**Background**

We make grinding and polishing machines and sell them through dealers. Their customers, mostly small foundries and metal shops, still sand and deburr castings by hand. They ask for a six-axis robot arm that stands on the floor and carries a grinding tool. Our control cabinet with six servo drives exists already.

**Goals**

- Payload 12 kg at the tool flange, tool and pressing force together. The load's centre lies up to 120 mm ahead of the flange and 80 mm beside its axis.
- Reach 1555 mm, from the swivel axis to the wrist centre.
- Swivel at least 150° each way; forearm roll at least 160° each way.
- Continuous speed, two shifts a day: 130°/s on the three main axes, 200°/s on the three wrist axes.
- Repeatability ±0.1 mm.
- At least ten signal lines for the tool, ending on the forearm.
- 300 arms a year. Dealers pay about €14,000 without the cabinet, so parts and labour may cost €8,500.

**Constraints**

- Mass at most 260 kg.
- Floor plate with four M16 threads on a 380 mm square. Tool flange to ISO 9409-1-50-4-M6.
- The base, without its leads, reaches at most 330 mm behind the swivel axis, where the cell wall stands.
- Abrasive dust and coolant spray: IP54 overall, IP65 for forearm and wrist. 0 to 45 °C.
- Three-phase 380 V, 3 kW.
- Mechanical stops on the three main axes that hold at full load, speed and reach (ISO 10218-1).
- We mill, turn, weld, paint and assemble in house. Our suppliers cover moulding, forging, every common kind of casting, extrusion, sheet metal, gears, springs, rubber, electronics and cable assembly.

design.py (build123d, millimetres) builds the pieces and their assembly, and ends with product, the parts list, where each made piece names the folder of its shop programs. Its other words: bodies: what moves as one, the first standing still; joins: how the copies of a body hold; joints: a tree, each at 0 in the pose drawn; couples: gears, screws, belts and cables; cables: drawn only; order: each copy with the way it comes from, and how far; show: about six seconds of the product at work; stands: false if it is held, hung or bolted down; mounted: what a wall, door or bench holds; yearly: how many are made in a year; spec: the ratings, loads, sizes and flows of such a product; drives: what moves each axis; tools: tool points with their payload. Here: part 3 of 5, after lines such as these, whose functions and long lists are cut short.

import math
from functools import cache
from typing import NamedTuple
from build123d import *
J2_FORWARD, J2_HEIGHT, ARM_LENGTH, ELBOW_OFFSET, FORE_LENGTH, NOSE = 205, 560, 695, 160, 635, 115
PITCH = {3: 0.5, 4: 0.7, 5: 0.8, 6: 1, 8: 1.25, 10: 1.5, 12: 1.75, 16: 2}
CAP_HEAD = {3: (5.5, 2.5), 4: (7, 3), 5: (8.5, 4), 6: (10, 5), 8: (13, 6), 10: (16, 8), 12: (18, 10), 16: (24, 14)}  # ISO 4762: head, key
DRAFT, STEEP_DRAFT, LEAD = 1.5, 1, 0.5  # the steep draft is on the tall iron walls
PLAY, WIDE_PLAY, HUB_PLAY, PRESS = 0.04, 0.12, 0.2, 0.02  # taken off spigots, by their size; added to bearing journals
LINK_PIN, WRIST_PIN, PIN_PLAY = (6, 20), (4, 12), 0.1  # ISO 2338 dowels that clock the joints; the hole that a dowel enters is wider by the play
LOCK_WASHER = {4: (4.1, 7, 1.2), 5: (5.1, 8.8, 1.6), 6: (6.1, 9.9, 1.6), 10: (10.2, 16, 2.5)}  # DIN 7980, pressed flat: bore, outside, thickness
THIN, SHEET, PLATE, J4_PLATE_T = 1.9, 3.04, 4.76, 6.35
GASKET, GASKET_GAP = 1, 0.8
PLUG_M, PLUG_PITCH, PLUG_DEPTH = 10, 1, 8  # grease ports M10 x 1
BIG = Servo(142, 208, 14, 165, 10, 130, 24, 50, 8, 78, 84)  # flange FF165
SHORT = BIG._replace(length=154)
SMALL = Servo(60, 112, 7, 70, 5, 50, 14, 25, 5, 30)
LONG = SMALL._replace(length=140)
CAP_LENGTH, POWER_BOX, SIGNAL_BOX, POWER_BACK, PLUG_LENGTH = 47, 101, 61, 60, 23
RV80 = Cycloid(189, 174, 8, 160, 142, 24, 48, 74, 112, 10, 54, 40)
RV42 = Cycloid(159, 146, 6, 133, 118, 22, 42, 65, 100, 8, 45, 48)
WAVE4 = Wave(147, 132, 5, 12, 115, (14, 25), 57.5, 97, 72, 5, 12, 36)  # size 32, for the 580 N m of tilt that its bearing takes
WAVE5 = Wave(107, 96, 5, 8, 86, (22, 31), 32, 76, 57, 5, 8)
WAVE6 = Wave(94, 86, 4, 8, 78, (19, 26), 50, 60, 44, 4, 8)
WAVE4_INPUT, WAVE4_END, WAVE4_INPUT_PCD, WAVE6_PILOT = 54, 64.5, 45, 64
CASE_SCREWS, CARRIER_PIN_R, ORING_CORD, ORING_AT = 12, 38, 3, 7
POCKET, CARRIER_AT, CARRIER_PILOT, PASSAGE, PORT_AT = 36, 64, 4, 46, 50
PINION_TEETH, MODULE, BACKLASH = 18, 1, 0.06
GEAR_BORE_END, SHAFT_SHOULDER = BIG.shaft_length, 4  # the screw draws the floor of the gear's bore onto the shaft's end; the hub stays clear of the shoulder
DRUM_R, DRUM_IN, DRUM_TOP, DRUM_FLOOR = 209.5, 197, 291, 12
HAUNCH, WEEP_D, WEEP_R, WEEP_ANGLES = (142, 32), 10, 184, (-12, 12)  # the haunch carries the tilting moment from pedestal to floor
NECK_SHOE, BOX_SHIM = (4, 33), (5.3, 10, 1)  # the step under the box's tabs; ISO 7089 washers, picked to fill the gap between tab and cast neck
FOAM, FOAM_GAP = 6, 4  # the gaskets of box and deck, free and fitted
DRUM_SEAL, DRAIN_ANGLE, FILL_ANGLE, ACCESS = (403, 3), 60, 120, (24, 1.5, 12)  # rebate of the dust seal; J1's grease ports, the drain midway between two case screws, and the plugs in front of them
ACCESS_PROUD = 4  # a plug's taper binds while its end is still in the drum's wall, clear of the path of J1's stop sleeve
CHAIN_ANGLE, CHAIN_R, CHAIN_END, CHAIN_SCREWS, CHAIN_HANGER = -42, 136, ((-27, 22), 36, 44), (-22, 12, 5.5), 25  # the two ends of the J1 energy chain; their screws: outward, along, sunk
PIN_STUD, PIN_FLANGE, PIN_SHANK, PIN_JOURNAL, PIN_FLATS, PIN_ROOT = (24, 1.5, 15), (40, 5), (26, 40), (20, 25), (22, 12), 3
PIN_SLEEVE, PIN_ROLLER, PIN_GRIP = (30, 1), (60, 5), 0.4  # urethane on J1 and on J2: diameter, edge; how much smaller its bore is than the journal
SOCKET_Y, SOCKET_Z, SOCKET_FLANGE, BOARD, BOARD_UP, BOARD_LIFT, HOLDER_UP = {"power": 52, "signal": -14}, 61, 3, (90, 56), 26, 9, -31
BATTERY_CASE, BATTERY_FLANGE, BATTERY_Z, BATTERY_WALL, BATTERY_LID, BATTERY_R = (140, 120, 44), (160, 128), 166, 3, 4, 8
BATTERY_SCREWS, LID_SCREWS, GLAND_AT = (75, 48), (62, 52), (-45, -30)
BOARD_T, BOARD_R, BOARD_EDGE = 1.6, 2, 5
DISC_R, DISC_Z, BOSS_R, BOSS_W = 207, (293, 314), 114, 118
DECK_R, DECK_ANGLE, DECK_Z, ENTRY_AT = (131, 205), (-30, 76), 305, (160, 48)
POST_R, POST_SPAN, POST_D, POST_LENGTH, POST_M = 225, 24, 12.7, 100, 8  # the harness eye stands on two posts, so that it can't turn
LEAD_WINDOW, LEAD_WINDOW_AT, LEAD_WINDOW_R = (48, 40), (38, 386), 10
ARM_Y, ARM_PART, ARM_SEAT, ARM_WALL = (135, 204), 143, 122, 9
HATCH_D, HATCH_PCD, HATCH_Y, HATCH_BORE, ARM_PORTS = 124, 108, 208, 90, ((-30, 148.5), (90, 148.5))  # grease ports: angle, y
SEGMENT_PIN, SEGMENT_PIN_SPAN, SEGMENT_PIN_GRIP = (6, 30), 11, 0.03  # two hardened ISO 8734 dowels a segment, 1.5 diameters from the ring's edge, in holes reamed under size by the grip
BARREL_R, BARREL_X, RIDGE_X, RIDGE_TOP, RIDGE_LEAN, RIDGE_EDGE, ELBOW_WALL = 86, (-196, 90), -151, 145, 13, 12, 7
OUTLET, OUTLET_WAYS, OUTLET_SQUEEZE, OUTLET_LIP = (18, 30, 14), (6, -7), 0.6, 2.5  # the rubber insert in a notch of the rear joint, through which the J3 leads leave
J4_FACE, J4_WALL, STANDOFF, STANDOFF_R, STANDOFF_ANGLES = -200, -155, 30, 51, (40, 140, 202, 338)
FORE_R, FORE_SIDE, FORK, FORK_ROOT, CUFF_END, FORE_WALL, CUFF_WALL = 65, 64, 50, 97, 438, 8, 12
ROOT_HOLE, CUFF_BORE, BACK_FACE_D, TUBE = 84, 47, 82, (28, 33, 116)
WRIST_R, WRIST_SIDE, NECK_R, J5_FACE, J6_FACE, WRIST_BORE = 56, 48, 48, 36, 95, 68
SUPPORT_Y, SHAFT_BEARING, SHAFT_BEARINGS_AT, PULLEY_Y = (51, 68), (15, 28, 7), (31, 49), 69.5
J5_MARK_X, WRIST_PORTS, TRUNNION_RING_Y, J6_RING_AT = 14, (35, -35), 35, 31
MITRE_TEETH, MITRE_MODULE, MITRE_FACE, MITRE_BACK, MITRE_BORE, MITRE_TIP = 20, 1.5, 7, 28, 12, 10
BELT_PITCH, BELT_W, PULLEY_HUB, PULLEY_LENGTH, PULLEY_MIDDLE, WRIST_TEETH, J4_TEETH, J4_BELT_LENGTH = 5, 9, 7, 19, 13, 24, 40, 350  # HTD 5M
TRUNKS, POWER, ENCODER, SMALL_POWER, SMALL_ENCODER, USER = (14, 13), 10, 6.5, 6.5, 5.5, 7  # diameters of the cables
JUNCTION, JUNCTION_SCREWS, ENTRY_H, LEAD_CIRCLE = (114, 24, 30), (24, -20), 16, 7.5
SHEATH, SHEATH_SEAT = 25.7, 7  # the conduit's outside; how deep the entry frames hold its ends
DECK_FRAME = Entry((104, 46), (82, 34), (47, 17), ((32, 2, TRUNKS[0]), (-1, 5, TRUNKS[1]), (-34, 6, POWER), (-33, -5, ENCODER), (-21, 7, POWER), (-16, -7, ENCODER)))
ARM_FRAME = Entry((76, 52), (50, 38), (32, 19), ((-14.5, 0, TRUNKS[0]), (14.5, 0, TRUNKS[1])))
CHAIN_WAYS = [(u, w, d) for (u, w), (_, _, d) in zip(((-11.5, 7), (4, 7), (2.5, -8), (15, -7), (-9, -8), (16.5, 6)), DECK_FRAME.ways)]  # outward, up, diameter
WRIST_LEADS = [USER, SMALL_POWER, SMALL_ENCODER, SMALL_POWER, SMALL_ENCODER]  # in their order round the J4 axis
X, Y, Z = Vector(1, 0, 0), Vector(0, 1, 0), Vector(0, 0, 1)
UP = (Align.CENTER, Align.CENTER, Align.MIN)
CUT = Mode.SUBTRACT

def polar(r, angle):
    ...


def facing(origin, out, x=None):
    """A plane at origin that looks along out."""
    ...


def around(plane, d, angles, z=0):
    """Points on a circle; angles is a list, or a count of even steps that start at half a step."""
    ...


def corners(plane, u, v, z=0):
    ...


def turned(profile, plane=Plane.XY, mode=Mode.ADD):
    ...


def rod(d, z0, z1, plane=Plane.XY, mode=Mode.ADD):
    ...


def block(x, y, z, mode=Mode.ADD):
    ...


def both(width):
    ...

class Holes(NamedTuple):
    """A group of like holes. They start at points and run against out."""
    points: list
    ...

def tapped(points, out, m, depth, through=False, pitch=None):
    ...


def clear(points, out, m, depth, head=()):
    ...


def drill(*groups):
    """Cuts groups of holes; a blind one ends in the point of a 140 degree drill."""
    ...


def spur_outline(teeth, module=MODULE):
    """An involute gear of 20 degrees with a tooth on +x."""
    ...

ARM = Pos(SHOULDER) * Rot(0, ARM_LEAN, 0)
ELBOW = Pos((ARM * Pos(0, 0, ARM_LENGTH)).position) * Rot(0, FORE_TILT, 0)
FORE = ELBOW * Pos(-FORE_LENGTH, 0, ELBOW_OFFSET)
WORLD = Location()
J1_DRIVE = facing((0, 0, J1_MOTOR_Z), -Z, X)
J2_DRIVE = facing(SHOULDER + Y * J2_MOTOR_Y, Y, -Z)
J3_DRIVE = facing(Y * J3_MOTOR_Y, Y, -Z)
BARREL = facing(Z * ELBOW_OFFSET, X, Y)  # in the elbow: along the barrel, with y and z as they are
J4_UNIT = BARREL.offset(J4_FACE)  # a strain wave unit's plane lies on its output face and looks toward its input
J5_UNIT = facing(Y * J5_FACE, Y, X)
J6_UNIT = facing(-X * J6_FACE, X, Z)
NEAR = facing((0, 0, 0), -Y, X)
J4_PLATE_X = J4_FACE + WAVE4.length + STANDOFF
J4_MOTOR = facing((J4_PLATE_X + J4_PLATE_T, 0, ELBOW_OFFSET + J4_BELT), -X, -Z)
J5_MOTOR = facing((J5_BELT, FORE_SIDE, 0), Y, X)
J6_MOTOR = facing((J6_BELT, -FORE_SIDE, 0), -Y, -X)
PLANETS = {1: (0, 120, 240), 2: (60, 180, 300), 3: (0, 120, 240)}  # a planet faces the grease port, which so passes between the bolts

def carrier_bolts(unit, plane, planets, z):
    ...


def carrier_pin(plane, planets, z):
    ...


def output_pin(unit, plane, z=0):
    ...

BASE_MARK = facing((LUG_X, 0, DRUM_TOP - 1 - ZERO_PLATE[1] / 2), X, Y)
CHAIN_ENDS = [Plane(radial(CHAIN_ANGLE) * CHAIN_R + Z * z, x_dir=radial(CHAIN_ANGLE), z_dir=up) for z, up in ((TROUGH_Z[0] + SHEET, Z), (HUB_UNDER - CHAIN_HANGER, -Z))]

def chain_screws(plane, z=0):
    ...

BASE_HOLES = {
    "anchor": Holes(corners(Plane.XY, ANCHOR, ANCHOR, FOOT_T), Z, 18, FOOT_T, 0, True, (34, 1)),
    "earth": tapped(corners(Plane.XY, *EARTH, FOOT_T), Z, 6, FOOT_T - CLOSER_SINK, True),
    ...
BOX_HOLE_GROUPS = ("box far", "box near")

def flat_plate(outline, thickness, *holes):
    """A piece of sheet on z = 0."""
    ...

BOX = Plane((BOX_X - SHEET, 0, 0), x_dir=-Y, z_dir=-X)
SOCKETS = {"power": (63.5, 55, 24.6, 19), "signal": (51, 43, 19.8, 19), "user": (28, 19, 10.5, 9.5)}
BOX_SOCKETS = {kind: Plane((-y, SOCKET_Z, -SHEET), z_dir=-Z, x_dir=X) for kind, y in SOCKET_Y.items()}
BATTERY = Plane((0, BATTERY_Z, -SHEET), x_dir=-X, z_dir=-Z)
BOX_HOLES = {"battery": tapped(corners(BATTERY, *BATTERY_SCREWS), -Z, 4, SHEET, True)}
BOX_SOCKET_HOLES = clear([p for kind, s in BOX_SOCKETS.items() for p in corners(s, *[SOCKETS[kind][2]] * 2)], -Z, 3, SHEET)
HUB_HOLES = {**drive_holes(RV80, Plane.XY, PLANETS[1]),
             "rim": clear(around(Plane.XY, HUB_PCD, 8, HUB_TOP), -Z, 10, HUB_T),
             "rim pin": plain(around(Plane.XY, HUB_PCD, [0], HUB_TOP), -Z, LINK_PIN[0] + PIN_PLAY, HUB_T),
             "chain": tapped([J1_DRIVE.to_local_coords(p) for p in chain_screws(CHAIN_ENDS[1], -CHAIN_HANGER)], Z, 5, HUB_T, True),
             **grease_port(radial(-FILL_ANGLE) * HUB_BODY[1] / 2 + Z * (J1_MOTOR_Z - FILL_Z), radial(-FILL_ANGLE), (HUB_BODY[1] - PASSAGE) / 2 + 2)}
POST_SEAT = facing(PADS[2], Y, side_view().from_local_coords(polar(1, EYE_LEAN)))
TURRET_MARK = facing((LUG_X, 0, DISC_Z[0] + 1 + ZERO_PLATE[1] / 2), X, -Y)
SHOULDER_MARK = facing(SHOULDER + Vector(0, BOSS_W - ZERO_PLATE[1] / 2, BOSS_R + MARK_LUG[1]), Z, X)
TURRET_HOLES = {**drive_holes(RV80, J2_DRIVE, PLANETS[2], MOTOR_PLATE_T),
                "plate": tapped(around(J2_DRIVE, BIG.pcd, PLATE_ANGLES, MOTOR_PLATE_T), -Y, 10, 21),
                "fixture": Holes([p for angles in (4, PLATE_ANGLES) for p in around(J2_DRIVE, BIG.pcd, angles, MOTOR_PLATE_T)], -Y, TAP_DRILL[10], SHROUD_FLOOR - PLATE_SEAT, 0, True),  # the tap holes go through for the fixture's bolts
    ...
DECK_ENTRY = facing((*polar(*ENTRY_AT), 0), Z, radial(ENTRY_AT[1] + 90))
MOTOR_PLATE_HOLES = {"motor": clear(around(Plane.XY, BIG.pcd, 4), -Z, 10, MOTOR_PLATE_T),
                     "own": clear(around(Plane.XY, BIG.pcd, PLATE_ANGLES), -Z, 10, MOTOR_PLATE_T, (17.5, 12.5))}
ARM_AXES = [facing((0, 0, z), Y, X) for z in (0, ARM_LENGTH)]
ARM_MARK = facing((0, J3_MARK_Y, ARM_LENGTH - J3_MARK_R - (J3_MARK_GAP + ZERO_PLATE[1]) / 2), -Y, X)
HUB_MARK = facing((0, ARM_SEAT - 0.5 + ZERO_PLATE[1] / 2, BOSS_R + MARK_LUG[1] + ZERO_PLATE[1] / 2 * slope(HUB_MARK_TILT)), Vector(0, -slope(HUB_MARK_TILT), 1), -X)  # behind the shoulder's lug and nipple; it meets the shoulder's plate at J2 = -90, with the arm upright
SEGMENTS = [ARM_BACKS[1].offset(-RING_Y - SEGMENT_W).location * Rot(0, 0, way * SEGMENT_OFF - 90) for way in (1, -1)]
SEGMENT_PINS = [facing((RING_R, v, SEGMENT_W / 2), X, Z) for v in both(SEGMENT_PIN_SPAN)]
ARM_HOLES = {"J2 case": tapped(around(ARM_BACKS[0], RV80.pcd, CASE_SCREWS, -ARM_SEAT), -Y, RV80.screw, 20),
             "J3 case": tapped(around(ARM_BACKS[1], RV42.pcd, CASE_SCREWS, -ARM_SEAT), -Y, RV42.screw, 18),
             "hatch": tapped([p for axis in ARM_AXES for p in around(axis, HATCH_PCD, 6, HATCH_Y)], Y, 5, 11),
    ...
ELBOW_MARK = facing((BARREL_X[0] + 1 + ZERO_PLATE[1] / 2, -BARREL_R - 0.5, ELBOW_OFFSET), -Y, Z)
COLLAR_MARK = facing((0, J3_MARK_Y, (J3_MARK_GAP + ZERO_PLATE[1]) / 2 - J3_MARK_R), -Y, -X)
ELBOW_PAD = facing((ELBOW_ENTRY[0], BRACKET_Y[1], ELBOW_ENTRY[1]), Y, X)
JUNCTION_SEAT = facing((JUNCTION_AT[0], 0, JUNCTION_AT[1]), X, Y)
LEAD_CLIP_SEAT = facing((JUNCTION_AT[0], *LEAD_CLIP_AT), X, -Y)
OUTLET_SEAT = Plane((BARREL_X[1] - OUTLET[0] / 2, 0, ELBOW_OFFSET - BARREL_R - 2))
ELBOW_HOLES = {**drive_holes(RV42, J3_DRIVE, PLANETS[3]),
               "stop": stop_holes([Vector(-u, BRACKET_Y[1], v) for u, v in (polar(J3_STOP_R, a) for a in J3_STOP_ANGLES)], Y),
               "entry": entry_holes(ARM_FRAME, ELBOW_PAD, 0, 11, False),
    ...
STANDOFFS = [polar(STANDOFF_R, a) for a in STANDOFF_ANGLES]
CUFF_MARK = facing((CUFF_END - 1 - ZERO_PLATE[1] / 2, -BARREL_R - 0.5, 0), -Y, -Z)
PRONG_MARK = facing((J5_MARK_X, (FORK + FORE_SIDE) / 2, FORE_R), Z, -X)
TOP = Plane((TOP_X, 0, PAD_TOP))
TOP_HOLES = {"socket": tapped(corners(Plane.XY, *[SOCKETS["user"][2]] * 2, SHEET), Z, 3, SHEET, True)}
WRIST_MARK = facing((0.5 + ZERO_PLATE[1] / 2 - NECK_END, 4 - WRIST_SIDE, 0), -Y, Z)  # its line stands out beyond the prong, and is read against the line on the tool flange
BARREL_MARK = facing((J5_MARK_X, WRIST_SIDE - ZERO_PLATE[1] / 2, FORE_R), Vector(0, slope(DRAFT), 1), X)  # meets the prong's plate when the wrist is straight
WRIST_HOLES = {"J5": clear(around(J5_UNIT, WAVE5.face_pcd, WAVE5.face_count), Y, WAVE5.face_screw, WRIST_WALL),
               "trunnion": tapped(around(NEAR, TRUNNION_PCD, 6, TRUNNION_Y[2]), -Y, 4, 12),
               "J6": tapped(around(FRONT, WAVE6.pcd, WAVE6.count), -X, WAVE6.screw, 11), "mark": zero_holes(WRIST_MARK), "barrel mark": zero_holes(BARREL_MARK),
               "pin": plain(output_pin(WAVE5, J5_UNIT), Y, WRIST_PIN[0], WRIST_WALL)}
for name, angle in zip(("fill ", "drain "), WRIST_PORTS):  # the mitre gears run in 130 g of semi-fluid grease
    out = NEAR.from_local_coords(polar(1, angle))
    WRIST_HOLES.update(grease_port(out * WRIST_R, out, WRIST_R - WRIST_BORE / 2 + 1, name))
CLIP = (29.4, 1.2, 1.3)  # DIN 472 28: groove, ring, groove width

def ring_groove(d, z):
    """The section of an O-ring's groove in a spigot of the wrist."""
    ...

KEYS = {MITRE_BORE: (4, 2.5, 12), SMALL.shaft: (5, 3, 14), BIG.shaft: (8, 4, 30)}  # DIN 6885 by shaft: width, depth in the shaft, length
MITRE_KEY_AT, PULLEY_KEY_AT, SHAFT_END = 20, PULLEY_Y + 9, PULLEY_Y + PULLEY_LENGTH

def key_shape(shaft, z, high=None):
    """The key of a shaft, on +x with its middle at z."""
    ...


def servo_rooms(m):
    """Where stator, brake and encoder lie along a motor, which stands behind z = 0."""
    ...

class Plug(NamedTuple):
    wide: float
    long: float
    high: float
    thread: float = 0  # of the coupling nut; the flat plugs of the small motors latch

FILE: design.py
# A motor's power plug and its encoder plug differ in size, so neither goes on the other's socket.
LARGE_PLUG, SMALL_PLUG = [Plug(33, 33, PLUG_LENGTH, thread) for thread in (23, 17)], [Plug(18, 26, 12), Plug(14, 20, 12)]
# The harness parts at the junction in the elbow. A trunk's plug passes every frame and the eye; a wrist lead's passes the J4 sleeve and the top plate.
TRUNK_PLUG, WRIST_PLUG = [Plug(30, 22, 20), Plug(26, 18, 20)], Plug(16, 9, 12)
PLUG_GRIP, PLUG_WALL, PLUG_BARB = 8, 1.5, 0.4


def socket_threads(m):
    return [{"male": True, "d": plug.thread, "pitch": 1, "from": list(p), "to": list(p + X * PLUG_GRIP)} for p, plug in zip(servo_sockets(m), LARGE_PLUG) if m.cap]


def flat_socket(plug, at, play=0, mode=Mode.ADD):
    """The collar that a flat plug covers, with the barbs that it latches on."""
    wide, long = (v - 2 * (PLUG_WALL + PLUG_BARB) + 2 * play for v in plug[:2])
    half = [(wide / 2, 0), (wide / 2, 3 - play), (wide / 2 + PLUG_BARB, 3 - play), (wide / 2 + PLUG_BARB, 4), (wide / 2, 6 + play)]
    section = Face(Wire.make_polygon([(u, -long / 2, z) for u, z in (*half, *((-u, z) for u, z in half[::-1]))]))
    add(at * Solid.extrude(section, Y * long), mode=mode)


def servo_sockets(m):
    """The middle of the power socket and of the encoder socket."""
    if m.cap:
        return Vector(POWER_BOX, 0, POWER_BACK - m.length), Vector(SIGNAL_BOX, 0, -m.length - CAP_LENGTH / 2)
    return Vector(m.side / 2 + 3, 0, 62 - m.length), Vector(m.side / 2 + 3, 0, 14 - m.length)

@cache
def make_servo_housing(m):
    stator, brake, encoder = servo_rooms(m)
    notch = m.pcd / 8**0.5 - CAP_HEAD[m.screw][0] / 2 - 1
    power, signal = servo_sockets(m)
    with BuildPart() as part:
        with BuildSketch():
            RectangleRounded(m.side, m.side, m.side / 12)
        extrude(amount=-m.flange)
        with BuildSketch(Plane.XY.offset(-m.flange)) as section:
            Rectangle(m.side, 2 * notch)
            Rectangle(2 * notch, m.side)
            fillet(section.vertices(), m.side / 40)
        extrude(amount=m.flange - m.length)
        turned([(0, 0), (m.pilot - PLAY, 0), (m.pilot - PLAY, 2.5), (m.pilot - 1, 3), (0, 3)])
        for z in (m.flange + 6, m.length - 22):  # joints of the end shields
            with BuildSketch(Plane.XY.offset(-z)):
                Rectangle(m.side + 2, m.side + 2)
                Rectangle(m.side - 1.2, m.side - 1.2, mode=CUT)
            extrude(amount=-0.8, mode=CUT)
        if m.cap:
            turned([(0, -m.length), (m.cap + 8, -m.length), (m.cap, -m.length - 6), (m.cap, -m.length - CAP_LENGTH), (0, -m.length - CAP_LENGTH)])
            block((0, signal.X), both(48), (-m.length, -m.length - CAP_LENGTH))
            block((m.side / 2 - 1, power.X - 18), both(58), [power.Z + v for v in both(52)])
            block((m.side / 2 - 1, power.X), both(40), [power.Z + v for v in both(40)])
            for p in corners(facing(power, X), 24.5, 21.5, -18):  # screws of the terminal plate
                rod(7, 0, 3, facing(p, X))
        else:
            for p, plug in zip((power, signal), SMALL_PLUG):
                block((m.side / 2 - 1, p.X), both(plug.wide), [p.Z + v for v in both(plug.long)])
                flat_socket(plug, facing(p, X, Y).location)
        for t in socket_threads(m):
            rod(t["d"], t["from"][0], t["to"][0], facing((0, 0, t["from"][2]), X))
        rod(stator_d(m), -stator[0] + 3, -stator[1] - 3, mode=CUT)
        rod(stator_d(m) - 10, -brake[0], -brake[1], mode=CUT)
        rod(m.rotor * 0.8, -encoder[0], -encoder[1], mode=CUT)
        rod(m.shaft + 1.06, 4, -encoder[1], mode=CUT)
        drill(clear(around(Plane.XY, m.pcd, 4), Z, m.screw, m.flange))
    return part.part


def stator_d(m):
    return m.side * 0.86


@cache
def make_servo_stator(m):
    start, end = servo_rooms(m)[0]
    outer, bore, turn = stator_d(m), m.rotor + 1, m.side / 14
    with BuildPart() as part:
        turned([(bore + 4, -start), (outer - 6, -start), (outer - 6, -start - turn), (outer, -start - turn), (outer, turn - end), (outer - 6, turn - end), (outer - 6, -end), (bore + 4, -end), (bore + 4, turn - end), (bore, turn - end), (bore, -start - turn), (bore + 4, -start - turn)])
    return part.part


def shaft_thread(m):
    return tapped([Z * m.shaft_length], Z, 6, 19)


@cache
def make_servo_rotor(m):
    """Shaft and magnets, with the key fitted."""
    (start, end), _, encoder = servo_rooms(m)
    with BuildPart() as part:
        turned([(0, m.shaft_length), (m.shaft - 1, m.shaft_length), (m.shaft - 0.02, m.shaft_length - LEAD), (m.shaft - 0.02, SHAFT_SHOULDER), (m.shaft + 1, SHAFT_SHOULDER), (m.shaft + 1, 2 - encoder[1]), (0, 2 - encoder[1])])
        rod(m.rotor, -start - m.side / 14, m.side / 14 - end)
        add(key_shape(m.shaft, 25 if m.cap else PULLEY_KEY_AT - FORE_SIDE))
        if m.cap:
            drill(shaft_thread(m))
    return part.part


@cache
def make_servo_brake(m):
    start, end = servo_rooms(m)[1]
    outer, bore = stator_d(m) - 10, m.shaft + 1.2
    with BuildPart() as part:
        turned([(bore, -start - 1), (outer - 4, -start - 1), (outer - 4, -start - 4), (outer - 14, -start - 4), (outer - 14, -start - 7), (outer, -start - 7), (outer, -end), (bore, -end)])
    return part.part


@cache
def make_servo_encoder(m):
    start, end = servo_rooms(m)[2]
    with BuildPart() as part:
        turned([(m.shaft + 1.2, -start), (m.rotor * 0.8, -start), (m.rotor * 0.8, 1 - end), (m.shaft + 1.2, 1 - end)])
    return part.part


@cache
def make_motor_plug(plug):
    """A plug as it sits on its socket."""
    d, _, high, thread = plug
    with BuildPart() as part:
        if thread:
            turned([(0, PLUG_GRIP + 0.5), (thread, PLUG_GRIP + 0.5), (thread, 0), (d - 1, 0), (d, 0.5), (d, high - 1), (d - 2, high), (0, high)])
        else:
            Box(*plug[:3], align=UP)
            flat_socket(plug, WORLD, 0.05, CUT)
    return part.part


def crank_radius(unit):
    return (PINION_TEETH + unit.planet) * MODULE / 2


def carrier_threads(unit):
    return tapped(carrier_bolts(unit, Plane.XY, PLANETS[1], 0), -Z, unit.bolt, 2 * unit.bolt)


CRANK_D, DISCS_FROM, DISCS_TO = 20, 26, 22


@cache
def make_cycloid_case(unit):
    """Pin housing with the main bearings and the discs; z = 0 is the carrier's face."""
    bore, web, spigot, groove = unit.carrier + 0.1, 2 * crank_radius(unit) + CRANK_D + 2, unit.spigot - PLAY, unit.seat + ORING_AT
    with BuildPart() as part:
        turned([(bore, 6), (spigot - 2, 6), (spigot - 2, unit.flange), (unit.od, unit.flange), (unit.od, unit.seat), (spigot, unit.seat), (spigot, groove - 2), (unit.spigot - 4.8, groove - 2), (unit.spigot - 4.8, groove + 2), (spigot, groove + 2),
                (spigot, unit.length - 3), (spigot - 2, unit.length - 2), (bore, unit.length - 2), (bore, unit.length - DISCS_TO), (web, unit.length - DISCS_TO), (web, DISCS_FROM), (bore, DISCS_FROM)])
        drill(clear(around(Plane.XY, unit.pcd, CASE_SCREWS, unit.seat), Z, unit.screw, unit.seat - unit.flange))
    return part.part


@cache
def make_cycloid_carrier(unit):
    d, waist, (a, b) = unit.carrier - PLAY, 2 * crank_radius(unit) + CRANK_D + 1.6, (DISCS_FROM - 0.05, unit.length - DISCS_TO + 0.05)
    with BuildPart() as part:
        turned([(24, 0), (d - 1, 0), (d, LEAD), (d, a), (waist, a), (waist, b), (d, b), (d, unit.length), (24, unit.length)])
        for angle in PLANETS[1]:
            crank = Plane((*polar(crank_radius(unit), angle), 0))
            rod((unit.planet + 4) * MODULE, 0, 16.5, crank, CUT)
            rod(CRANK_D, 0, unit.length - 4, crank, CUT)
        drill(carrier_threads(unit), Holes(carrier_pin(Plane.XY, PLANETS[1], 0), -Z, LINK_PIN[0] + PIN_PLAY, LINK_PIN[1] / 2 + 1))
    return part.part


@cache
def make_cycloid_crank(unit):
    """A crankshaft with its planet gear, which has a gap on -x."""
    with BuildPart() as part:
        extrude(Pos(0, 0, 5) * Rot(0, 0, 0 if unit.planet % 2 else 180 / unit.planet) * spur_outline(unit.planet), amount=10, dir=Z)
        rod(CRANK_D - 0.06, 3, unit.length - 4.1)
    return part.part


def wave_threads(unit):
    return tapped(around(Plane.XY, unit.face_pcd, unit.face_count), -Z, unit.face_screw, 9)


STANDOFF_THREADS = tapped([Vector(*p, WAVE4.length) for p in STANDOFFS], Z, 5, 9)
INPUT_THREADS = tapped(around(Plane.XY, WAVE4_INPUT_PCD, 6, WAVE4_END), Z, 4, WAVE4_END - WAVE4.length - 0.4, True)
WAVE_OUTPUT = 13


def wave_shaft(unit):
    return unit.bore + 8 if unit.bore else 15


@cache
def make_wave_housing(unit):
    """Circular spline and outer ring of the crossed roller bearing; z = 0 is the output face."""
    body, rear, (a, b) = unit.body - PLAY, (WAVE6_PILOT if unit is WAVE6 else unit.body) - PLAY, unit.flange
    bore, cup = wave_shaft(unit) + 0.06, unit.face - 8
    with BuildPart() as part:
        turned([(unit.face + 0.1, 4), (body - 1, 4), (body, 4.5), (body, a), (unit.od, a), (unit.od, b), (rear, b), (rear, unit.length - LEAD), (rear - 1, unit.length), (bore, unit.length), (bore, unit.length - 6),
                (cup + 0.2, unit.length - 6), (cup + 0.2, WAVE_OUTPUT + 0.05), (unit.face + 0.1, WAVE_OUTPUT + 0.05)])
        drill(clear(around(Plane.XY, unit.pcd, unit.count, b), Z, unit.screw, b - a), *[STANDOFF_THREADS] * bool(unit.bore))
        if unit is WAVE6:
            turned(ring_groove(WAVE6_PILOT, J6_RING_AT), mode=CUT)
    return part.part


@cache
def make_wave_output(unit):
    """Output flange and flexspline."""
    d, cup, bore = unit.face - PLAY, unit.face - 8, wave_shaft(unit) + 0.06
    with BuildPart() as part:
        turned([*([(bore, 0)] if unit.bore else [(0, 0)]), (d - 1, 0), (d, LEAD), (d, WAVE_OUTPUT), (cup, WAVE_OUTPUT), (cup, unit.length - 7), (cup - 2, unit.length - 7), (cup - 2, WAVE_OUTPUT), (bore, WAVE_OUTPUT), *([] if unit.bore else [(bore, 6), (0, 6)])])
        drill(wave_threads(unit), Holes(output_pin(unit, Plane.XY), -Z, WRIST_PIN[0] + PIN_PLAY, WRIST_PIN[1] / 2 + 1))
    return part.part


@cache
def make_wave_input(unit):
    """Wave generator and input shaft."""
    d, cam = wave_shaft(unit), unit.face - 10.2
    if unit.bore:
        start, end = [(unit.bore, 0.5), (d, 0.5)], [(d, unit.length + 0.4), (WAVE4_INPUT - PLAY, unit.length + 0.4), (WAVE4_INPUT - PLAY, WAVE4_END), (unit.bore, WAVE4_END)]
    else:
        stub, shoulder, tip, key = (SMALL.shaft, PULLEY_Y - J5_FACE, SHAFT_END - J5_FACE, PULLEY_KEY_AT - J5_FACE) if unit is WAVE5 else (MITRE_BORE, J6_FACE - MITRE_BACK, J6_FACE - MITRE_TIP, J6_FACE - MITRE_KEY_AT)
        start, end = [(0, 6.1), (d, 6.1)], [(d, shoulder), (stub - 0.02, shoulder), (stub - 0.02, tip - LEAD), (stub - 1, tip), (0, tip)]
    with BuildPart() as part:
        turned([*start, (d, unit.length - 15), (cam, unit.length - 15), (cam, unit.length - 7), (d, unit.length - 7), *end])
        if unit.bore:
            drill(INPUT_THREADS)
        else:
            add(key_shape(stub, key))
    return part.part


def keyed_bore(shaft, z0, z1):
    width, depth, _ = KEYS[shaft]
    rod(shaft, z0, z1, mode=CUT)
    block((0, shaft / 2 - depth + width + 0.3), both(width), (z0, z1), CUT)


HUBS = {"pulley": (27, PULLEY_HUB / 2), "mitre": (24, MITRE_BACK - 4)}  # hub diameter, place of the set screw


def set_thread(kind, shaft):
    """The set screw stands square to the key."""
    return tapped([Vector(0, HUBS[kind][0] / 2, HUBS[kind][1])], Y, 4, (HUBS[kind][0] - shaft) / 2 + 0.5, True)


@cache
def make_pulley(teeth, flanged, hollow=False):
    """HTD 5M for a 9 mm belt; the hub's end lies on z = 0."""
    od = teeth * BELT_PITCH / math.pi - 1.144
    with BuildSketch() as groove:
        Polygon((0.3, 1.63), (-2.16, 1.52), (-2.16, -1.52), (0.3, -1.63), align=None)
        fillet(groove.vertices().sort_by(Axis.X)[:2], 1.48)
    with BuildPart() as part:
        with BuildSketch(Plane.XY.offset(PULLEY_HUB)):
            Circle(od / 2)
            with PolarLocations(od / 2, teeth, 180 / teeth):
                add(groove.sketch, mode=CUT)
        extrude(amount=PULLEY_LENGTH - PULLEY_HUB)
        for z in (PULLEY_HUB, PULLEY_LENGTH - 1) * flanged:
            rod(od + 5, z, z + 1)
        rod(WAVE4_INPUT + 6 if hollow else HUBS["pulley"][0], 0, PULLEY_HUB)
        if hollow:
            rod(WAVE4.bore, 0, PULLEY_LENGTH, mode=CUT)
            rod(WAVE4_INPUT, 0, 2, mode=CUT)
            drill(clear(around(Plane.XY, WAVE4_INPUT_PCD, 6, PULLEY_LENGTH), Z, 4, PULLEY_LENGTH))
        else:
            keyed_bore(SMALL.shaft, 0, PULLEY_LENGTH)
            drill(set_thread("pulley", SMALL.shaft))
    return part.part


@cache
def make_belt(teeth, centres):
    """Round the driven pulley at the origin and the motor's pulley on +x."""
    near, far = (count * BELT_PITCH / (2 * math.pi) for count in (teeth, WRIST_TEETH))
    wrap = math.acos((near - far) / centres)
    leaves, lands = far * wrap, far * wrap + centres * math.sin(wrap)
    half = lands + near * (math.pi - wrap)

    def point(s, h):
        """So far along the pitch line from its far end, and h outside it."""
        run = min(max(abs(s) - leaves, 0) / (lands - leaves), 1)
        angle, r = min(abs(s), leaves) / far + max(abs(s) - lands, 0) / near, far + (near - far) * run + h
        return centres * (1 - run) + r * math.cos(angle), math.copysign(r * math.sin(angle), s)
    tooth, count = [(-1.6, -0.58), (-1.25, -1.6), (-0.55, -2.5), (0.55, -2.5), (1.25, -1.6), (1.6, -0.58)], round(half / BELT_PITCH)
    with BuildPart() as part:
        with BuildSketch(Plane.XY.offset(-BELT_W / 2)):
            with BuildLine():
                for run in ((-leaves, 0, leaves), (lands, half, -lands)):
                    ThreePointArc(*(point(s, 1.17) for s in run))
                for way in (1, -1):
                    Line(point(way * leaves, 1.17), point(way * lands, 1.17))
            make_face()
            Polygon(*(point((k + 0.5) * BELT_PITCH + u, h) for k in range(-count, count) for u, h in tooth), align=None, mode=CUT)
        extrude(amount=BELT_W, dir=Z)
    return part.part


@cache
def make_mitre_gear():
    """Straight teeth on a 45 degree cone whose apex is the origin."""
    m, r = MITRE_MODULE, MITRE_TEETH * MITRE_MODULE / 2
    cone, toe = r * 2**0.5, 1 - MITRE_FACE / (r * 2**0.5)
    heel = lambda h: (2 * (r + h / 2**0.5), r - h / 2**0.5)  # diameter and z on the back cone, h above the pitch line
    roll = lambda at: math.tan(a := math.acos(min(cone * math.cos(math.radians(20)) / at, 1))) - a
    gap = lambda h: math.degrees((math.pi * m / 4 + 0.08) / cone - roll(cone) + roll(cone + h)) * (cone + h) / (heel(h)[0] / 2)
    levels = [-1.25 * m, -0.7 * m, 0, 0.55 * m, 1.2 * m]
    rim = [Vector(*polar(heel(h)[0] / 2, way * gap(h)), heel(h)[1]) for way in (1, -1) for h in levels[::way]]
    level = [p * (2 * cone / 2**0.5 / (p.X + p.Z)) for p in rim]  # carried along their rays into one plane
    cutter = Solid.make_loft([Wire.make_polygon([p * f for p in level]) for f in (toe - 0.08, 1.1)], True)
    small = lambda h: tuple(v * toe for v in heel(h))
    with BuildPart() as part:
        turned([(0, small(-1.6 * m)[1]), small(-1.6 * m), small(m), heel(m), heel(-2 * m), (HUBS["mitre"][0], heel(-2 * m)[1]), (HUBS["mitre"][0], MITRE_BACK), (0, MITRE_BACK)])
        add([Rot(0, 0, k * 360 / MITRE_TEETH) * cutter for k in range(MITRE_TEETH)], mode=CUT)
        keyed_bore(MITRE_BORE, 0, MITRE_BACK)
        drill(set_thread("mitre", MITRE_BORE))
    return part.part


@cache
def make_key(shaft):
    with BuildPart() as part:
        add(key_shape(shaft, 0))
    return part.part


@cache
def make_ring(bore, outside, width):
    """Bearing rings, buffers, washers and other plain rings."""
    with BuildPart() as part:
        turned([(bore, 0), (outside, 0), (outside, width), (bore, width)])
    return part.part


@cache
def make_bearing_ring(size, inner):
    bore, outside, width = size
    split = bore + (outside - bore) * 0.325
    return make_ring(bore, split, width) if inner else make_ring(split + 0.06, outside, width)


@cache
def make_seal(bore, outside, width):
    """DIN 3760 A; the air side lies on z = 0."""
    room = outside - bore
    with BuildPart() as part:
        turned([(outside - 1, 0), (outside, 0.7), (outside, width - 0.7), (outside - 1, width), (outside - 0.28 * room, width), (outside - 0.28 * room, 2), (bore + 4.2, 2), (bore + 3.6, 3), (bore + 5, 5.5), (bore + 3.4, width - 0.4), (bore, 5), (bore + 2.9, 2), (bore + 3.1, 0)])
    return part.part


@cache
def make_o_ring(bore, cord=ORING_CORD):
    with BuildPart() as part:
        Torus((bore + cord) / 2, cord / 2)
    return part.part


@cache
def make_dust_seal():
    """A face seal in the drum's rebate, on z = 0."""
    (outside, deep), bore, disc = DRUM_SEAL, 2 * DRUM_IN + 1, DISC_Z[0] - DRUM_TOP + DRUM_SEAL[1]
    with BuildPart() as part:
        turned([(bore, 0), (outside, 0), (outside, deep - 0.7), (bore + 3.6, deep - 0.7), (outside + 6, disc - 0.1), (outside + 5, disc + 0.7), (bore, deep - 0.4)])
    return part.part


@cache
def make_dowel(d, length):
    """ISO 2338 or ISO 8734, from z = 0."""
    with BuildPart() as part:
        turned([(0, 0), (0.8 * d, 0), (d, 0.1 * d), (d, length - 0.1 * d), (0.8 * d, length), (0, length)])
    return part.part


@cache
def make_circlip():
    with BuildPart() as part:
        add(make_ring(SHAFT_BEARING[1] - 4, CLIP[0], CLIP[1]))
        block((0, CLIP[0]), both(5), (0, CLIP[1]), CUT)
    return part.part


def hexagon(across, z0, z1, mode=Mode.ADD):
    add(Solid.extrude(Face(Wire.make_polygon([(*polar(across / 3**0.5, a), z0) for a in range(0, 360, 60)])), Z * (z1 - z0)), mode=mode)


@cache
def make_screw(kind, m, length):
    """ISO 4762 cap, ISO 7380 button, ISO 10642 countersunk and ISO 4026 set screws."""
    head, key = CAP_HEAD[m]
    tip = [(m, 0.6 * PITCH[m] - length), (m - 1.2 * PITCH[m], -length), (0, -length)]
    top, profile, key = {"ISO4762": (m, [(head - 0.2 * m, m), (head, 0.9 * m), (head, 0), (m, 0)], key),
                         "ISO7380": (0.55 * m, [(0.8 * m, 0.55 * m), (1.45 * m, 0.4 * m), (1.9 * m, 0.1 * m), (1.9 * m, 0), (m, 0)], 0.6 * m),
                         "ISO10642": (0, [(2.24 * m, 0), (m, -0.62 * m)], 0.66 * m),
                         "ISO4026": (0, [(m, 0)], m / 2)}[kind]
    with BuildPart() as part:
        turned([(0, top), *profile, *tip])
        hexagon(key, top - (0.55 if kind == "ISO4762" else 0.35) * m, top, CUT)
    return part.part


@cache
def make_screw_plug():
    """DIN 908, M10 x 1."""
    with BuildPart() as part:
        turned([(0, 3), (13, 3), (14, 2.5), (14, 0), (PLUG_M, 0), (PLUG_M, -PLUG_DEPTH), (0, -PLUG_DEPTH)])
        hexagon(5, -2, 3, CUT)
    return part.part


@cache
def make_taper_plug(m, length):
    """DIN 906, flush with z = 0."""
    with BuildPart() as part:
        rod(m, -length, 0)
        hexagon(m / 2, -length / 2, 0, CUT)
    return part.part


@cache
def make_grease_nipple():
    """DIN 71412 A, M10 x 1."""
    with BuildPart() as part:
        turned([(0, 12.5), (4, 12.5), (6.5, 10.5), (6.5, 9.5), (4.6, 8), (6, 4), (6, 0), (PLUG_M, 0), (PLUG_M, -5.5), (0, -5.5)])
        hexagon(11, 0, 4)
    return part.part


@cache
def make_angled_nipple():
    """DIN 71412 B, M10 x 1: the head leans 45 degrees toward x."""
    with BuildPart() as part:
        rod(PLUG_M, -5.5, 0)
        hexagon(11, 0, 8)
        turned([(0, 0), (6, 0), (6, 6), (4.9, 7.4), (4.9, 8.8), (6.5, 9.8), (6.5, 10.9), (3.2, 13.5), (0, 13.5)], facing(Z * 4.5, X + Z, Y))
    return part.part


@cache
def make_standoff(length):
    with BuildPart() as part:
        hexagon(8, 0, length)
        rod(5, -7, 0)
        rod(5, length - 11, length, mode=CUT)
    return part.part


@cache
def make_push_plug(bore, head, grip, rise, bead=0):
    """A soft plug, larger than its hole, whose head lies on z = 0; a bead snaps behind a wall that is grip thick."""
    shank, end = bore + max(1, 0.02 * bore), -grip - 3 * bead
    with BuildPart() as part:
        catch = [(shank, -grip), (shank + 2 * bead, -grip - bead)] if bead else [(shank, 1 - grip)]
        turned([(0, rise), (head - 2 * rise, rise), (head, 0.3 * rise), (head, 0), (shank, 0), *catch, (bore - 1, end), (bore - 4, end), (bore - 4, -1), (0, -1)])
    return part.part


@cache
def make_drain_plug():
    """A soft plug with a sintered filter in its middle; notches in its head, which lies on z = 0, lead the water to it."""
    with BuildPart() as part:
        add(make_push_plug(WEEP_D - 0.5, 16, 8, 2))  # so small a shank takes only half the usual squeeze
        block(both(18), both(2), (0, 3), CUT)
        block(both(2), both(18), (0, 3), CUT)
    return part.part


@cache
def make_lead_bush():
    """Lines the window in the tower, with its lip on z = 0."""
    with BuildPart() as part:
        for grown, amount, mode in ((3, 2, Mode.ADD), (0.5, -26, Mode.ADD), (-2, 2, CUT), (-2, -26, CUT)):
            with BuildSketch():
                RectangleRounded(*(v + 2 * grown for v in LEAD_WINDOW), LEAD_WINDOW_R + grown)
            extrude(amount=amount, mode=mode)
    return part.part


@cache
def make_entry(frame):
    with BuildPart() as part:
        with BuildSketch():
            RectangleRounded(*frame.size, 5)
            for u, v, d in frame.ways:
                with Locations((u, v)):
                    Circle(d / 2, mode=CUT)
        extrude(amount=ENTRY_H)
        for u, v, _ in frame.ways[:len(TRUNKS)]:
            rod(SHEATH, ENTRY_H - SHEATH_SEAT, ENTRY_H, Plane((u, v, 0)), CUT)
        drill(clear(corners(Plane.XY, *frame.screws, ENTRY_H), Z, 4, ENTRY_H))
    return part.part


@cache
def make_chain_end():
    """The end bracket of the energy chain, which grips each cable."""
    span, long, high = CHAIN_END
    with BuildPart() as part:
        block(span, both(long), (0, high))
        for u, w, d in CHAIN_WAYS:
            rod(d, *both(long), facing((u, 0, high / 2 + w), Y), CUT)
        drill(clear(chain_screws(Plane.XY, high), Z, 5, high, (9, CHAIN_SCREWS[2])))
    return part.part


def lead_place(k):
    return polar(LEAD_CIRCLE, 90 + k * 360 / len(WRIST_LEADS))


@cache
def make_lead_grip():
    """A slit insert that holds the wrist's leads in the mouth of the sleeve, so that they twist behind it and not at their plugs."""
    with BuildPart() as part:
        turned([(0, 0), (TUBE[0] + 1, 0), (TUBE[0] + 1, 14), (TUBE[0] - 1, 16), (0, 16)])
        for k, d in enumerate(WRIST_LEADS):
            rod(d, 0, 16, Plane((*lead_place(k), 0)), CUT)
    return part.part


def socket_holes(kind):
    """The flange of a socket that is mounted from behind is tapped."""
    points = corners(Plane.XY, *[SOCKETS[kind][2]] * 2, SOCKET_FLANGE)
    return tapped(points, Z, 3, SOCKET_FLANGE, True) if kind in BOX_SOCKETS else clear(points, Z, 3, SOCKET_FLANGE)


@cache
def make_socket(kind):
    """A round panel socket with a square flange on z = 0."""
    flange, shell, _, reach = SOCKETS[kind]
    with BuildPart() as part:
        with BuildSketch():
            RectangleRounded(flange, flange, 3)
        extrude(amount=SOCKET_FLANGE)
        rod(shell, -reach, reach)
        rod(shell - 4, 5, reach, mode=CUT)
        block((shell / 2 - 3, shell / 2 - 1), both(2), (5, reach - 1))
        drill(socket_holes(kind))
    return part.part


JUNCTION_LUG = 4
TRUNK_SOCKETS = [facing((u, 0, 0), -Z, X).location for u in (-19, 13)]
WRIST_SOCKETS = [facing((u, JUNCTION[1] / 2, z), Y, X).location for u, z in ((-31, 10), (-31, 20), (-48, 25), (-48, 15), (-48, 5))]


@cache
def make_junction():
    """The potted distributor in the elbow, with sockets for the two trunks and the five wrist leads, and tails to the J3 and J4 motors.."""
    reach, drop = JUNCTION_SCREWS
    with BuildPart() as part:
        with BuildSketch():
            RectangleRounded(*JUNCTION[:2], 1)
        extrude(amount=JUNCTION[2])
        with BuildSketch():
            for u in both(2 * reach):
                SlotCenterPoint((u, 0.75 * drop), (u, drop), 12)
        extrude(amount=JUNCTION_LUG)
        for plug, at in zip((*TRUNK_PLUG, *[WRIST_PLUG] * len(WRIST_SOCKETS)), TRUNK_SOCKETS + WRIST_SOCKETS):
            flat_socket(plug, at)
        drill(clear([Vector(u, drop, JUNCTION_LUG) for u in both(2 * reach)], Z, 4, JUNCTION_LUG))
    return part.part


# The clip of the wrist leads in the elbow
P_CLIP_D = 22  # diameter of the cable, pipe or hose that it holds
P_CLIP_W = 12  # width of the steel band
P_CLIP_T = 0.8  # thickness of the band
P_CLIP_LINER = 1.5  # thickness of the rubber under the band
P_CLIP_BEND = 1.5  # inner radius of the upper leg's bend
P_CLIP_HOLE = 5.3  # screw hole
P_CLIP_HX = 19  # from the bundle's axis to the screw, whose head passes the loop
P_CLIP_END = 25  # from the bundle's axis to the legs' end
P_CLIP_RUN = 8.41  # straight rubber on the lower leg
P_CLIP_ARC = 301  # how far the rubber goes round the loop
P_CLIP_WIDE = 14.4  # width over the rubber


def make_p_clip_band():
    r, b = P_CLIP_D / 2 + P_CLIP_LINER + P_CLIP_T / 2, P_CLIP_BEND + P_CLIP_T / 2  # to the middle of the band: the loop, the upper leg's bend
    zl, zu = r + P_CLIP_T / 2, 1.5 * P_CLIP_T + 0.2
    fall = math.asin((zl - zu - b) / (r + b))
    xb = (r + b) * math.cos(fall)
    deg = math.degrees(fall)
    with BuildPart() as band:
        with BuildLine(Plane.XZ) as path:
            Line((P_CLIP_END, P_CLIP_T / 2), (0, P_CLIP_T / 2))
            CenterArc((0, zl), r, -90, -270 - deg)
            CenterArc((xb, zu + b), b, 180 - deg, 90 + deg)
            Line((xb, zu), (P_CLIP_END, zu))
        with BuildSketch(Plane(origin=(P_CLIP_END, 0, P_CLIP_T / 2), x_dir=(0, 1, 0), z_dir=(-1, 0, 0))):
            Rectangle(P_CLIP_W, P_CLIP_T)
        sweep(path=path.line)
        with Locations((P_CLIP_HX, 0)):
            Cylinder(P_CLIP_HOLE / 2, 10, mode=Mode.SUBTRACT)
        fillet(band.edges().filter_by(Axis.Z).group_by(Axis.X)[-1], 0.4 * P_CLIP_W)  # the legs' rounded ends
    return band.part


def make_p_clip_liner():
    r = P_CLIP_D / 2 + P_CLIP_LINER  # the band's inside
    zl = r + P_CLIP_T
    with BuildPart() as liner:
        with BuildSketch(Plane.YZ) as channel:  # a channel that grips the band's edges
            with Locations((0, (P_CLIP_T + P_CLIP_LINER - 0.8) / 2)):
                Rectangle(P_CLIP_WIDE, P_CLIP_T + P_CLIP_LINER + 0.8)
            with Locations((0, P_CLIP_T / 2)):
                Rectangle(P_CLIP_W + 0.1, P_CLIP_T + 0.1, mode=Mode.SUBTRACT)
            with Locations((0, -0.5)):
                Rectangle(P_CLIP_W - 4, 1.2, mode=Mode.SUBTRACT)
        extrude(amount=P_CLIP_RUN)
        revolve(channel.sketch, axis=Axis((0, 0, zl), (0, 1, 0)), revolution_arc=P_CLIP_ARC)
        split(bisect_by=Plane.XY)  # the screw presses the lips flat on the face below
    return liner.part


@cache
def make_lead_outlet():
    """Slit, so that it goes round the two leads. Its lips straddle the wall, and the elbow's cover holds it in its notch.."""
    with BuildPart() as part:
        Box(OUTLET[0], OUTLET[1] + 2 * OUTLET_LIP, OUTLET[2], align=UP)
        with BuildSketch(Plane.YZ):
            with Locations((0, ELBOW_OFFSET - OUTLET_SEAT.origin.Z)):
                Circle(BARREL_R)
                Circle(BARREL_R - ELBOW_WALL, mode=CUT)
            Rectangle(OUTLET[1] + OUTLET_SQUEEZE, BARREL_R, mode=CUT)
        extrude(amount=OUTLET[0], both=True, mode=CUT)
        for y, d in zip(OUTLET_WAYS, (POWER, ENCODER)):
            rod(d, 0, OUTLET[2], Plane(Y * y), CUT)
    return part.part


# The washers that spread the screws' force over the harness eye
LARGE_WASHER_HOLE = 6.4  # hole
LARGE_WASHER_D = 18  # outer diameter
LARGE_WASHER_T = 1.6  # thickness


def make_large_washer_washer():
    with BuildPart() as washer:
        Cylinder(LARGE_WASHER_D / 2, LARGE_WASHER_T, align=(Align.CENTER, Align.CENTER, Align.MIN))
        fillet(washer.edges().filter_by(GeomType.CIRCLE).sort_by(Axis.Z)[-1], 0.2 * LARGE_WASHER_T)  # the punch rolls one edge over
        Hole(LARGE_WASHER_HOLE / 2)
    return washer.part


# The earth terminal of the lower arm
RING_TERMINAL_HOLE = 5.3  # hole in the ring
RING_TERMINAL_B = 9.5  # ring's outer diameter
RING_TERMINAL_T = 0.8  # ring thickness
RING_TERMINAL_F = 7.3  # from the stud's axis to the sleeve
RING_TERMINAL_H = 10.5  # sleeve length
RING_TERMINAL_BARREL = 4.0  # barrel's outer diameter; its bore is BARREL - 2 T
RING_TERMINAL_BARRELL = 4.8  # barrel length
RING_TERMINAL_SLEEVE = 4.9  # sleeve diameter before crimping


def make_ring_terminal_terminal():
    with BuildPart() as terminal:
        with BuildSketch():
            Circle(RING_TERMINAL_B / 2)
            with Locations((RING_TERMINAL_F / 2 - 0.1, 0)):
                Rectangle(RING_TERMINAL_F - 0.2, 0.85 * RING_TERMINAL_BARREL)  # the neck, which runs into the barrel
            Circle(RING_TERMINAL_HOLE / 2, mode=Mode.SUBTRACT)
        extrude(amount=RING_TERMINAL_T)
        with BuildSketch(Plane.YZ.offset(RING_TERMINAL_F - 0.8)):
            with Locations((0, RING_TERMINAL_BARREL / 2)):
                Circle(RING_TERMINAL_BARREL / 2)
                Circle(RING_TERMINAL_BARREL / 2 - RING_TERMINAL_T, mode=Mode.SUBTRACT)
        extrude(amount=RING_TERMINAL_BARRELL)
    return terminal.part


def make_ring_terminal_sleeve():
    with BuildPart() as sleeve:
        with BuildSketch(Plane.YZ.offset(RING_TERMINAL_F)):
            with Locations((0, RING_TERMINAL_BARREL / 2)):
                Circle(RING_TERMINAL_SLEEVE / 2)
                Circle(RING_TERMINAL_BARREL / 2 + 0.03, mode=Mode.SUBTRACT)
        extrude(amount=RING_TERMINAL_H)
        fillet(sleeve.edges().filter_by(GeomType.CIRCLE).group_by(Axis.X)[-1].sort_by(SortBy.RADIUS)[-1], 0.2)
    return sleeve.part


@cache
def make_stop_sleeve(d, edge):
    """Urethane, pressed onto the journal of a stop pin."""
    with BuildPart() as part:
        rod(d, 0, PIN_JOURNAL[1])
        fillet(part.edges().filter_by(GeomType.CIRCLE), edge)
        rod(PIN_JOURNAL[0] - PIN_GRIP, 0, PIN_JOURNAL[1], mode=CUT)
    return part.part


# The battery case is let into the back of the box from outside, and is drawn on its floor; its lid comes off with the robot wired, and with the main switch locked off.
CELL_D, CELL_LENGTH, CELL_PITCH, HOLDER_PITCH = 14.5, 50.5, 16, 42
GLAND = facing((*GLAND_AT, 0), -Z)
GLAND_M, GLAND_PITCH, GLAND_STUD, BATTERY_LEAD = 16, 1.5, 8, 4.5
BATTERY_HOLES = {"lid": tapped(corners(Plane.XY, *LID_SCREWS, BATTERY_CASE[2]), Z, 4, 10),
                 "board": tapped(corners(Plane((0, BOARD_UP, BOARD_LIFT)), BOARD[0] / 2 - BOARD_EDGE, BOARD[1] / 2 - BOARD_EDGE), Z, 3, 6),
                 "holder": tapped([Vector(0, HOLDER_UP + v, BOARD_LIFT) for v in both(HOLDER_PITCH)], Z, 3, 6),
                 "gland": tapped([GLAND.origin], -Z, GLAND_M, GLAND_STUD, True, GLAND_PITCH)}


@cache
def make_battery_case():
    wide, high, deep = BATTERY_CASE
    with BuildPart() as part:
        with BuildSketch():
            RectangleRounded(wide, high, BATTERY_R)
        extrude(amount=deep)
        with BuildSketch(Plane.XY.offset(deep)):
            RectangleRounded(*BATTERY_FLANGE, BATTERY_R)
        extrude(amount=-BATTERY_WALL)
        with BuildSketch(Plane.XY.offset(deep)):
            RectangleRounded(wide - 2 * BATTERY_WALL, high - 2 * BATTERY_WALL, BATTERY_R - BATTERY_WALL)
            with GridLocations(2 * LID_SCREWS[0], 2 * LID_SCREWS[1], 2, 2):
                Circle(6.5, mode=CUT)
        extrude(amount=BATTERY_WALL - deep, mode=CUT)
        for p in BATTERY_HOLES["board"].points:
            rod(7, -BOARD_LIFT, 0, Plane(p))
        block(both(12), [HOLDER_UP + v for v in both(HOLDER_PITCH + 8)], (0, BOARD_LIFT))
        rod(GLAND_M + 6, -GLAND_STUD, 0, GLAND)
        drill(*BATTERY_HOLES.values(), clear(corners(Plane.XY, *BATTERY_SCREWS, deep), Z, 4, BATTERY_WALL))
    return part.part


@cache
def make_battery_lid():
    with BuildSketch() as outline:
        RectangleRounded(*BATTERY_CASE[:2], BATTERY_R)
    return flat_plate(outline.sketch, BATTERY_LID, clear(corners(Plane.XY, *LID_SCREWS, BATTERY_LID), Z, 4, BATTERY_LID))


@cache
def make_cable_gland():
    with BuildPart() as part:
        turned([(0, -GLAND_STUD), (GLAND_M, -GLAND_STUD), (GLAND_M, 0), (18, 0), (18, 16), (14, 20), (0, 20)])
        for z in (0, 8):
            hexagon(19, z, z + 5)
        rod(BATTERY_LEAD, -GLAND_STUD, 20, mode=CUT)
    return part.part


@cache
def make_cell_holder():
    with BuildPart() as part:
        block(both(CELL_LENGTH + 6), both(2 * CELL_PITCH + 2), (0, 13))
        block(both(12), both(HOLDER_PITCH + 8), (0, 3))
        for v in both(CELL_PITCH):
            rod(CELL_D, *both(CELL_LENGTH), facing((0, v, 9), X), CUT)
        drill(clear([Vector(0, v, 3) for v in both(HOLDER_PITCH)], Z, 3, 3))
    return part.part


@cache
def make_cell():
    with BuildPart() as part:
        turned([(0, -CELL_LENGTH / 2), (CELL_D, -CELL_LENGTH / 2), (CELL_D, CELL_LENGTH / 2 - 1.5), (5, CELL_LENGTH / 2 - 1.5), (5, CELL_LENGTH / 2), (0, CELL_LENGTH / 2)])
    return part.part


# ================================================================ places
def on(frame, plane, z=0, turn=0):
    return frame * plane.offset(z).location * Rot(0, 0, turn)


DRIVES = [on(WORLD, J1_DRIVE), on(WORLD, J2_DRIVE), on(ELBOW, J3_DRIVE)]
UNITS = [RV80, RV80, RV42]
CARRIERS = [at * Pos(0, 0, CARRIER_AT) * Rot(0, 0, PLANETS[k + 1][0]) for k, at in enumerate(DRIVES)]
CRANKS = [[at * Rot(0, 0, a) * Pos(crank_radius(unit), 0, 0) for a in PLANETS[1]] for at, unit in zip(CARRIERS, UNITS)]
CASES = [CARRIERS[0], on(ARM, ARM_AXES[0], ARM_SEAT - RV80.seat), on(ARM, ARM_AXES[1], ARM_SEAT - RV42.seat)]

SMALL_MOTORS = [on(ELBOW, J4_MOTOR), on(FORE, J5_MOTOR), on(FORE, J6_MOTOR)]
CROSS_SHAFT = on(FORE, NEAR, 0, 45)  # turned so that the teeth meet
J4, J5, J6 = on(ELBOW, J4_UNIT), on(FORE, J5_UNIT), on(FORE, J6_UNIT)
J4_PULLEY = J4 * Pos(0, 0, WAVE4_END - 2)
J4_BELT_X = J4_FACE + WAVE4_END - 2 + PULLEY_MIDDLE
J4_MOTOR_PULLEY = SMALL_MOTORS[0] * Pos(0, 0, J4_MOTOR.origin.X - J4_BELT_X - PULLEY_MIDDLE)
WRIST_PULLEYS = [*(at * Pos(0, 0, PULLEY_Y - FORE_SIDE) for at in SMALL_MOTORS[1:]), J5 * Pos(0, 0, PULLEY_Y - J5_FACE), CROSS_SHAFT * Pos(0, 0, PULLEY_Y)]
MITRES = [CROSS_SHAFT, on(FORE, facing((0, 0, 0), -X, Z))]
TOOL = on(FORE, facing(-X * J6_FACE, -X, Z))
BOX_AT, J4_PLATE = on(WORLD, BOX), on(ELBOW, BARREL, J4_PLATE_X)
BATTERY_AT = on(BOX_AT, BATTERY, BATTERY_WALL - BATTERY_CASE[2])
BOARD_AT, HOLDER_AT = BATTERY_AT * Pos(0, BOARD_UP, BOARD_LIFT), BATTERY_AT * Pos(0, HOLDER_UP, BOARD_LIFT)
DECK, TOP_AT = Pos(0, 0, DECK_Z + FOAM_GAP), on(FORE, TOP, GASKET_GAP)
HATCHES = [on(ARM, axis, HATCH_Y + GASKET_GAP) for axis in ARM_AXES]
ENTRIES = [on(DECK, DECK_ENTRY, PLATE), *(at * Pos(0, 0, PLATE) for at in HATCHES), on(ELBOW, ELBOW_PAD)]
ENTRY_FRAMES = [DECK_FRAME, *[ARM_FRAME] * 3]
JUNCTION_PLACE, CHAIN_PLACES = on(ELBOW, JUNCTION_SEAT), [on(WORLD, plane) for plane in CHAIN_ENDS]
TRUNK_PLUGS, WRIST_PLUGS = ([JUNCTION_PLACE * at for at in sockets] for sockets in (TRUNK_SOCKETS, WRIST_SOCKETS))
POSTS, EARTH_AT = TURRET_HOLES["post"].at(), ARM * ARM_HOLES["earth"].at()[0] * Rot(0, 0, -90)
EYE_AT, LEAD_CLIP = on(WORLD, POST_SEAT, POST_LENGTH), on(ELBOW, LEAD_CLIP_SEAT) * Pos(-P_CLIP_HX, 0, 0)
MARKS = [(WORLD, BASE_MARK), (WORLD, TURRET_MARK), (WORLD, SHOULDER_MARK), (ARM, ARM_MARK), (ELBOW, COLLAR_MARK), (ELBOW, ELBOW_MARK), (FORE, CUFF_MARK), (FORE, WRIST_MARK),
         (ARM, HUB_MARK), (FORE, BARREL_MARK), (FORE, PRONG_MARK)]
LARGE_PLUGS = [at * facing(p, X, Y).location for at, m in zip(DRIVES, (BIG, BIG, SHORT)) for p in servo_sockets(m)]
SMALL_PLUGS = [at * facing(p, X, Y).location for at, m in zip(SMALL_MOTORS, (LONG, SMALL, SMALL)) for p in servo_sockets(m)]


def places(frame, holes, lift=0):
    return [frame * at for at in holes.at(lift)]


def motor_screws(m):
    return tapped(around(Plane.XY, m.pcd, 4, -m.flange), -Z, m.screw, 0)


# The stops are met only past the controller's ranges.
STOP_PINS, BUFFERS = places(WORLD, TURRET_HOLES["J1 stop"], -PIN_FLANGE[1]) + places(WORLD, TURRET_HOLES["J2 stop"]), places(ELBOW, ELBOW_HOLES["stop"])
SCREW_PLUGS = places(WORLD, BASE_HOLES["port"]) + places(ARM, ARM_HOLES["fixture"]) + places(ELBOW, ELBOW_HOLES["port"])
TAPER_PLUGS = [places(frame, holes[f"{name} port"])[0] for frame, holes, names in ((ARM, ARM_HOLES, ("J2", "J3")), (FORE, WRIST_HOLES, ("fill", "drain"))) for name in names]
ACCESS_PLUGS = places(WORLD, BASE_HOLES["drain"], ACCESS_PROUD) + places(WORLD, BASE_HOLES["fill"], ACCESS_PROUD)
DRAIN_PLUGS = places(WORLD, BASE_HOLES["weep"]) + places(ARM, ARM_HOLES["weep"], -0.5)  # the arm's rim is drawn in by the draft
# A dowel is pressed half into the made piece, and stands out along z.
LINK_DOWELS = [*(at * Pos(carrier_pin(Plane.XY, PLANETS[1], -LINK_PIN[1] / 2)[0]) for at in CARRIERS), places(WORLD, TURRET_HOLES["hub pin"], -LINK_PIN[1] / 2)[0]]
WRIST_DOWELS = [at * Pos(output_pin(unit, Plane.XY, -WRIST_PIN[1] / 2)[0]) for at, unit in ((J4, WAVE4), (J5, WAVE5), (J6, WAVE6))]
SEGMENT_DOWELS = [on(ARM * at, s, -SEGMENT_PIN[1] / 2) for at in SEGMENTS for s in SEGMENT_PINS]
LID, HATCH_LID = GASKET_GAP + SHEET, GASKET_GAP + PLATE

# Screws with a short grip have lock washers. name: thread, places
WASHERS = {"Small lock washer": (4, places(WORLD, BASE_HOLES["closer"], THIN)),
           "Lock washer": (5, [*(at for g in BOX_HOLE_GROUPS for at in places(WORLD, BASE_HOLES[g], BOX_SHIM[2] + SHEET)), *places(WORLD, TURRET_HOLES["deck"], FOAM_GAP + PLATE), *places(ARM, ARM_HOLES["hatch"], HATCH_LID),
                               *places(ARM, ARM_HOLES["earth"], RING_TERMINAL_T)]),
           "Trough lock washer": (6, places(WORLD, BASE_HOLES["trough"], SHEET)),
           "Large lock washer": (10, places(DRIVES[1], MOTOR_PLATE_HOLES["own"], -MOTOR_PLATE_HOLES["own"].head[1]))}


def on_washers(name, first=1, last=None):
    m, spots = WASHERS[name]
    return [at * Pos(0, 0, LOCK_WASHER[m][2]) for at in spots[first - 1:last]]


# name: standard, thread, length, places. Screws in the joints are of grade 12.9.
# Screws and studs without a lock washer go in with thread lock, which also seals the holes that go through.
# The carriers' faces, the rim of the J1 hub and the flanges of the J2 and J3 motors get liquid gasket.
# So do the flanges and output faces of the J4 and J5 reducers and the flange of the bearing support, in a closed bead that rings each screw and dowel hole.
SCREWS = {
    "Closing plate screw": ("ISO7380", 4, 10, on_washers("Small lock washer")),
    "Earth screw": ("ISO4762", 6, 10, places(WORLD, BASE_HOLES["earth"])[1:3]),
    "Arm earth screw": ("ISO4762", 5, 10, on_washers("Lock washer", 26)),
    "Trough screw": ("ISO4762", 6, 12, on_washers("Trough lock washer")),
    "Box screw": ("ISO7380", 5, 12, on_washers("Lock washer", 1, 6)),
    "Socket screw": ("ISO4762", 3, 6, places(BOX_AT, BOX_SOCKET_HOLES) + places(TOP_AT, TOP_HOLES["socket"], SOCKET_FLANGE)),
    "Battery case screw": ("ISO7380", 4, 8, places(BOX_AT, BOX_HOLES["battery"], BATTERY_WALL)),
    "Battery lid screw": ("ISO7380", 4, 12, places(BATTERY_AT, BATTERY_HOLES["lid"], BATTERY_LID)),
    "Holder screw": ("ISO7380", 3, 8, places(BATTERY_AT, BATTERY_HOLES["holder"], 3)),
    "Board screw": ("ISO7380", 3, 6, places(BATTERY_AT, BATTERY_HOLES["board"], BOARD_T)),
    "Large case screw": ("ISO4762", 8, 40, places(WORLD, BASE_HOLES["case"], RV80.seat - RV80.flange) + places(ARM, ARM_HOLES["J2 case"], RV80.seat - RV80.flange)),
    "Small case screw": ("ISO4762", 6, 35, places(ARM, ARM_HOLES["J3 case"], RV42.seat - RV42.flange)),
    "Large carrier screw": ("ISO4762", 10, 45, places(DRIVES[0], HUB_HOLES["carrier"]) + places(WORLD, TURRET_HOLES["carrier"])),
    "Small carrier screw": ("ISO4762", 8, 45, places(ELBOW, ELBOW_HOLES["carrier"], PLATE)),
